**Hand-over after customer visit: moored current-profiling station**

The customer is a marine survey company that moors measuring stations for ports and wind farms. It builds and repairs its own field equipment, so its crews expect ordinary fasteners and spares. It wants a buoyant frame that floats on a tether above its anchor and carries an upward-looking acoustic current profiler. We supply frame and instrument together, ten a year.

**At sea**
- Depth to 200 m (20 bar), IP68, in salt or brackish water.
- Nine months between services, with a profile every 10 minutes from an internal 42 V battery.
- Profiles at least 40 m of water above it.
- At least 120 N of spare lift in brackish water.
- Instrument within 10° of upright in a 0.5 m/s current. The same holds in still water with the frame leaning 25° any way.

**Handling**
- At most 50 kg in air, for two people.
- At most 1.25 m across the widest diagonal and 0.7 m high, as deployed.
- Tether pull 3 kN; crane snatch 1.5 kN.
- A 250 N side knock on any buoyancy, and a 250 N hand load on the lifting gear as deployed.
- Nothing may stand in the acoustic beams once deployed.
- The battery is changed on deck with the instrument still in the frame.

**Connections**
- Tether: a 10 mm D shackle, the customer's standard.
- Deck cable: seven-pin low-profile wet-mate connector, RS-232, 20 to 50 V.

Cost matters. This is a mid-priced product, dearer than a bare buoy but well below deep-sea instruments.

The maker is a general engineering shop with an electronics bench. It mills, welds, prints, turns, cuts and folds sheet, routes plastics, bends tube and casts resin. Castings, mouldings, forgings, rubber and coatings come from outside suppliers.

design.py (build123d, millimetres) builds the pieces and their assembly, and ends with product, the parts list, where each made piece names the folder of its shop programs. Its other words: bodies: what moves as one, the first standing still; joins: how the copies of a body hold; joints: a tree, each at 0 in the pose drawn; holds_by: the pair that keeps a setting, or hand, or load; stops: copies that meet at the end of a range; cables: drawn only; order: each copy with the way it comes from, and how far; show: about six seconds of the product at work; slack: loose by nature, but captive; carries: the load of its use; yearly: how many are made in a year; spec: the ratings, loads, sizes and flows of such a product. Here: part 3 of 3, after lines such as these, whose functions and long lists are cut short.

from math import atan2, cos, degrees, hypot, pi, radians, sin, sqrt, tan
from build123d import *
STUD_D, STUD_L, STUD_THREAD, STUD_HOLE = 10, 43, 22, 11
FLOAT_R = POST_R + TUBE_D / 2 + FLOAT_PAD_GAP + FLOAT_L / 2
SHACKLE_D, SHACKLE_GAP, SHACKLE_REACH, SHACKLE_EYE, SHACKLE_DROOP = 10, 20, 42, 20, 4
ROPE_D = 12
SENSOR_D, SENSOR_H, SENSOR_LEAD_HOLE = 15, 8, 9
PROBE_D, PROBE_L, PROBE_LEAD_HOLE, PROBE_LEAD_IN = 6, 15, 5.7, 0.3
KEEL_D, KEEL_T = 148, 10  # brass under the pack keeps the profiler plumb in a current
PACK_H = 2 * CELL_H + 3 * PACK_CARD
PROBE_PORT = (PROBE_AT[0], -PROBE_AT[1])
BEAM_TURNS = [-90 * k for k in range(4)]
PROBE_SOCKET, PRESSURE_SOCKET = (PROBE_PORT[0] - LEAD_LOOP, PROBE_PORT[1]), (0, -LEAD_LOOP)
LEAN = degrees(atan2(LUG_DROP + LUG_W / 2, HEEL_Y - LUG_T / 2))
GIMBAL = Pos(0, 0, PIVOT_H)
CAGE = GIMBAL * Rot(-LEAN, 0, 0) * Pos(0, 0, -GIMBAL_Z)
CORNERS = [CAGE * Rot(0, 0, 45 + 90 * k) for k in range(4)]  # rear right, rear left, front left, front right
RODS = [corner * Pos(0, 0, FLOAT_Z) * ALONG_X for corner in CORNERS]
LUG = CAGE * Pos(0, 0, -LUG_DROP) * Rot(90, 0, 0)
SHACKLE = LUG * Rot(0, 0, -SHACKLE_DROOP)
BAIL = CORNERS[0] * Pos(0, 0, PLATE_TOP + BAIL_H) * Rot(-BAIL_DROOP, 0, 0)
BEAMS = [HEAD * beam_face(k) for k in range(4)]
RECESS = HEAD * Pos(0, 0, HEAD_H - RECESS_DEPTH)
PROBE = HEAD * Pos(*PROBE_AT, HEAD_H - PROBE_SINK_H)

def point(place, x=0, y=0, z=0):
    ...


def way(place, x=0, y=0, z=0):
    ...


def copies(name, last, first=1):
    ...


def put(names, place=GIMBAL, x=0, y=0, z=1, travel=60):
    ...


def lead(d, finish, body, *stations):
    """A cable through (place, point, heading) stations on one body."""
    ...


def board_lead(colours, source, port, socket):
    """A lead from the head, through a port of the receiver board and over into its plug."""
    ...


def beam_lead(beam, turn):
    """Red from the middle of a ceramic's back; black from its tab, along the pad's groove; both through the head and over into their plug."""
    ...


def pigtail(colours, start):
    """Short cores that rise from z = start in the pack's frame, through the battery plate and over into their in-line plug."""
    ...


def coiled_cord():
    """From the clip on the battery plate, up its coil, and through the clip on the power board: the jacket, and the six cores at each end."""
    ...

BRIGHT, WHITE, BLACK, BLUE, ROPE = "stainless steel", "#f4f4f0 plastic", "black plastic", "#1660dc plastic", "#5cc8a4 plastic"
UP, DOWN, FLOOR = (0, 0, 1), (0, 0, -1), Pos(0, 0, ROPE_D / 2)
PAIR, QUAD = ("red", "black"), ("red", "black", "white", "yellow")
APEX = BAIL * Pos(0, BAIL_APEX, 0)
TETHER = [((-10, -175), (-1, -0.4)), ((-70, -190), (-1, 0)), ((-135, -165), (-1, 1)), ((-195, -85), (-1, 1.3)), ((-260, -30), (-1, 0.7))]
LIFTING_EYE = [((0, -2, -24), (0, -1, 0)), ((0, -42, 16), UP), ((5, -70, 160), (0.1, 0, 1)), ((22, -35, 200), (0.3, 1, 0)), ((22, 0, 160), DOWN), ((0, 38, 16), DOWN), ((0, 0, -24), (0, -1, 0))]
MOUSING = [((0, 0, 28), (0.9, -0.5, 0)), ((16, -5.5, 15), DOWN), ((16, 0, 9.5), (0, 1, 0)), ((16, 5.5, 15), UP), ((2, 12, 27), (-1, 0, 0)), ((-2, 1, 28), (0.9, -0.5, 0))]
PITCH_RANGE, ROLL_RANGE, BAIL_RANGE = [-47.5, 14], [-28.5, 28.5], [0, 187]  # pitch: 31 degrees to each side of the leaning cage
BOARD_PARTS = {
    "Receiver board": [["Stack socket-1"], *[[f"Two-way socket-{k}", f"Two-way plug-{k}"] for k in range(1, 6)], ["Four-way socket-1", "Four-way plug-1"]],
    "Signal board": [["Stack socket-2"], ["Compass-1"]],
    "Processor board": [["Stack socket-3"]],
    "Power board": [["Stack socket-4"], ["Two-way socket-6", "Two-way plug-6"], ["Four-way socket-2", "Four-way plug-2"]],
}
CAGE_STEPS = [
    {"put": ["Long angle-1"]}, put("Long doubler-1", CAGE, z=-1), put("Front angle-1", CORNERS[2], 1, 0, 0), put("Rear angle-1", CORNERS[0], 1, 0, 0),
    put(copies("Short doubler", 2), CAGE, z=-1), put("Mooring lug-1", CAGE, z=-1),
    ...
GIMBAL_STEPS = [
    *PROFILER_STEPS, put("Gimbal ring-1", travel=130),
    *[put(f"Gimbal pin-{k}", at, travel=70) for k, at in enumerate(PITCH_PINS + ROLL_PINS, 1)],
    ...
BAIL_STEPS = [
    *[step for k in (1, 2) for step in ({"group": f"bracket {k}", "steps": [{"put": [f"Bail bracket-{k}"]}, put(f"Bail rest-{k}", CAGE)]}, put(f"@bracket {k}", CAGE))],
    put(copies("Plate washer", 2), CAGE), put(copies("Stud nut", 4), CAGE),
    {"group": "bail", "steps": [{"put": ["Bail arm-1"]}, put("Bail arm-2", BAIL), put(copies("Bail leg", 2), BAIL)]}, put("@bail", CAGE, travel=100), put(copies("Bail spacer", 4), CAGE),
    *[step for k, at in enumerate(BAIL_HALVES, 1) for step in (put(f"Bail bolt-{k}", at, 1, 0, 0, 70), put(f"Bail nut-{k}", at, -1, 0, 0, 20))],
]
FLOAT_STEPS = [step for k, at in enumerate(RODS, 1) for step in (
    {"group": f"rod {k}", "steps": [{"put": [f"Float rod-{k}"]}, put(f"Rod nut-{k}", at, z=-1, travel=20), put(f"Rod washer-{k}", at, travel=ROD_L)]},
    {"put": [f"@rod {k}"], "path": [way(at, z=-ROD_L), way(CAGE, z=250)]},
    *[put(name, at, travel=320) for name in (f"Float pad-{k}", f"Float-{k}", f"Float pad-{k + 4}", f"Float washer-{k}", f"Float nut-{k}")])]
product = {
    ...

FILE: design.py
    "joins": [
        # TIG welds with 316L filler
        *[["Long angle-1", other, "weld"] for other in ("Long doubler-1", "Front angle-1", "Short doubler-1", "Rear angle-1", "Mooring lug-1", "Post-2", "Post-4")],
        *[["Rear angle-1", other, "weld"] for other in ("Long doubler-1", "Short doubler-2", "Mooring lug-1", "Post-1")],
        *[["Front angle-1", other, "weld"] for other in ("Short doubler-1", "Post-3")],
        ["Long doubler-1", "Short doubler-2", "weld"], ["Long doubler-1", "Mooring lug-1", "weld"], ["Short doubler-2", "Mooring lug-1", "weld"],
        *[[f"Post-{k}", other, "weld"] for k in range(1, 5) for other in (f"Post stud-{k}", f"Float boss-{k}", f"Rail-{k}", f"Rail-{(k - 2) % 4 + 1}")],
        *[[f"{a}-{k}", f"{b}-{k}", "weld"] for k in (1, 2) for a, b in (("Bail bracket", "Bail rest"), ("Bail leg", "Bail arm"))], ["Bail arm-1", "Bail arm-2", "weld"],
        *[[f"Rod nut-{k}", f"Float rod-{k}", "weld"] for k in range(1, 5)],  # on the bench, and passivated again
        *[[strap, "Post-1", "clamp"] for strap in copies("Anode strap", 2)],  # on a spot that is scoured bright
        *[[f"{name} socket-1", "Socket panel-1", "snap"] for name in ("Battery", "Bulkhead")],
        # Battery posts, standoffs, board screws and the connector's nut also get a thread locker that suits plastics
        ["Dummy plug-1", "Connector-1", "press"],  # pushed on by hand: its rubber sockets grip the pins
        *[[f"Pivot bush-{k}", seat, "press"] for k, seat in enumerate(copies("Bearing block", 2) + copies("Collar half", 2), 1)],
        *[[f"Block dowel-{k}", f"Bearing block-{(k + 1) // 2}", "press"] for k in range(1, 5)], *[[dowel, "Collar half-1", "press"] for dowel in copies("Collar dowel", 2)],
        ["Liner-1", "Housing-1", "glue"],  # a self-adhesive strip
        *[[half, "Liner-1", "clamp"] for half in copies("Collar half", 2)],  # drawn shut, the halves squeeze the rubber by 15%; at depth the foot nuts hold alone
        *[[f"{a}-{k}", b.format(k), "glue"] for k in range(1, 5) for a, b in (
            ("Lead seal", "Head-1"), ("Backing pad", "Head-1"), ("Ceramic", "Backing pad-{}"), ("Window", "Head-1"), ("Window", "Ceramic-{}"))],
        ["Thermistor-1", "Head-1", "glue"],  # its O-ring seals; epoxy, potted from inside, keeps it in and seals a second time
        ["Desiccant-1", "Battery plate-1", "glue"],
        *[[part[0], f"{board}-1", "solder"] for board, parts in BOARD_PARTS.items() for part in parts],
    ],
    # No axis is driven: the profiler's weight keeps it plumb while the current leans the cage
    "joints": [
        {"name": "pitch", "type": "hinge", "on": "cage", "moves": "ring", "at": point(GIMBAL), "axis": [1, 0, 0], "range": PITCH_RANGE, "holds_by": "load"},
        {"name": "roll", "type": "hinge", "on": "ring", "moves": "profiler", "at": point(GIMBAL), "axis": [0, 1, 0], "range": ROLL_RANGE, "holds_by": "load"},
        {"name": "bail", "type": "hinge", "on": "cage", "moves": "bail", "at": point(BAIL), "axis": way(BAIL, x=1), "range": BAIL_RANGE, "holds_by": "hand"},
        {"name": "shackle", "type": "hinge", "on": "cage", "moves": "shackle", "at": point(LUG), "axis": way(LUG, z=-1), "slack": True},  # 260 degrees, from angle to angle, once afloat
    ],
    "stops": [
        *[{"joint": "pitch", "at": at, "between": ["Housing-1", rail]} for at, rail in zip(PITCH_RANGE, ("Rail-3", "Rail-1"))],
        *[{"joint": "roll", "at": at, "between": ["End cap-1", post]} for at, post in zip(ROLL_RANGE, ("Post-1", "Post-2"))],
        *[{"joint": "bail", "at": at, "between": pair} for at, pair in zip(BAIL_RANGE, (["Bail leg-1", "Bail rest-1"], ["Bail arm-1", "Top plate-1"]))],
    ],
    # Supply rails:
    #   VIN 42 V, 0.5 A at most: battery pack or 20 to 50 V from the bulkhead connector, each through its own 1 A time-lag fuse and diode,
    #     and through 10 ohms, which limit the inrush, to the capacitors that carry the ping
    #   +3V3, 200 mA, always on: step-down converter on the power board, for the main processor, its clock and the serial line; it stops when the pack falls to 23.5 V
    #   +3V3_SW, 120 mA, only while it measures: load switch on the processor board, for receiver, signal board, sensors and memory cards
    #   +12V, 20 mA, on with +3V3_SW: step-down converter on the power board, for the transmitter's gate driver
    # Asleep it takes about 4 mW; with 60 pings every 10 minutes the pack lasts about a year
    # Ceramics 1 to 4: about 40 W at 600 kHz (5 A rms) from the power board's half bridge, by four 3 A pins of the stack and the beam leads
    # Each echo goes to the signal processor twice: limited, for its phase, and through a logarithmic detector, for its strength
    # Pack (two cores) and bulkhead (four) end in latching plugs on the battery plate; from there a retractile cord, 6 x 0.25 mm2 and clipped at both ends, runs to the power board
    # The cord lets the plate come 240 mm out of the housing, and draws its slack back in; the bulkhead's three further pins, for RS-422, are not wired
    # Thermistor and pressure sensor: plugs on the receiver board, read by the main processor; compass and tilt: I2C on the signal board, read between pings
    # There is no stop button: the firmware, which is no part of this design, is to halt the pings at a break on the RS-232 line
    "cables": [
        *[wire for at, turn in zip(BEAMS, BEAM_TURNS) for wire in beam_lead(at, turn)],
        *board_lead(PAIR, [(PROBE, (0, 0, -PROBE_L), DOWN)], PROBE_PORT, PROBE_SOCKET),
        *board_lead(QUAD, [(RECESS, (0, 0, -SENSOR_H), DOWN)], (0, 0), PRESSURE_SOCKET),
        *pigtail(PAIR, PACK_H), *pigtail(QUAD[::-1], -KEEL_T - 1), *coiled_cord(),
        lead(0.8, BRIGHT, "shackle", *[(SHACKLE, at, heading) for at, heading in MOUSING]),  # wire that locks the shackle's pin
        {"d": ROPE_D, "finish": ROPE, "through": [["shackle", point(SHACKLE, SHACKLE_REACH + 3, 4, 0), way(SHACKLE, -0.3, -0.2, 1)],
                                                  *[["cage", point(FLOOR, *at), [*heading, 0]] for at, heading in TETHER]]},
        lead(ROPE_D, ROPE, "bail", *[(APEX, at, heading) for at, heading in LIFTING_EYE]),
    ],
    "order": [
        *CAGE_STEPS, *FLOAT_STEPS,
        {"group": "gimbal", "steps": GIMBAL_STEPS}, {"put": ["@gimbal"], "path": [way(CAGE, z=STUD_L + 5), [0, 0, 450]]},
        *BAIL_STEPS, put("Shackle bow-1", SHACKLE, 1, 0, 0, 40), put("Shackle pin-1", SHACKLE),
    ],
    "show": [
        {"move": {"bail": 100}, "seconds": 1.2}, {"move": {"pitch": -LEAN}, "seconds": 0.7}, {"move": {"bail": 0}, "seconds": 1},
        {"move": {"pitch": -40, "shackle": -25}, "seconds": 0.7}, {"move": {"pitch": -LEAN, "roll": 22, "shackle": 0}, "seconds": 0.8}, {"move": {"roll": -22}, "seconds": 1}, {"move": {"pitch": 0, "roll": 0}, "seconds": 0.8},
    ],
    "carries": [{"on": ["Mooring lug-1"], "newtons": 3000, "way": way(CAGE, z=-1)}],  # rated pull of the tether
    "spec": {
        "grams": 43000,
        "volts": 42, "ip": 68,
        "loads": [
            {"in": "Housing-1", "bar": 20},  # 200 m of water, which presses from outside
            {"on": "Bail arm-1", "newtons": 250, "way": way(BAIL, z=-1), "at": point(APEX)},  # a hand on the folded bail
            {"on": "Bail arm-1", "newtons": 1500, "way": way(BAIL, y=1), "at": point(APEX)},  # the crane's snatch, which comes with the bail upright
            {"on": "Float-3", "newtons": 250, "way": way(CORNERS[2], y=1), "at": point(RODS[2], z=FLOAT_R)},  # a knock from the side
        ],
    },
}
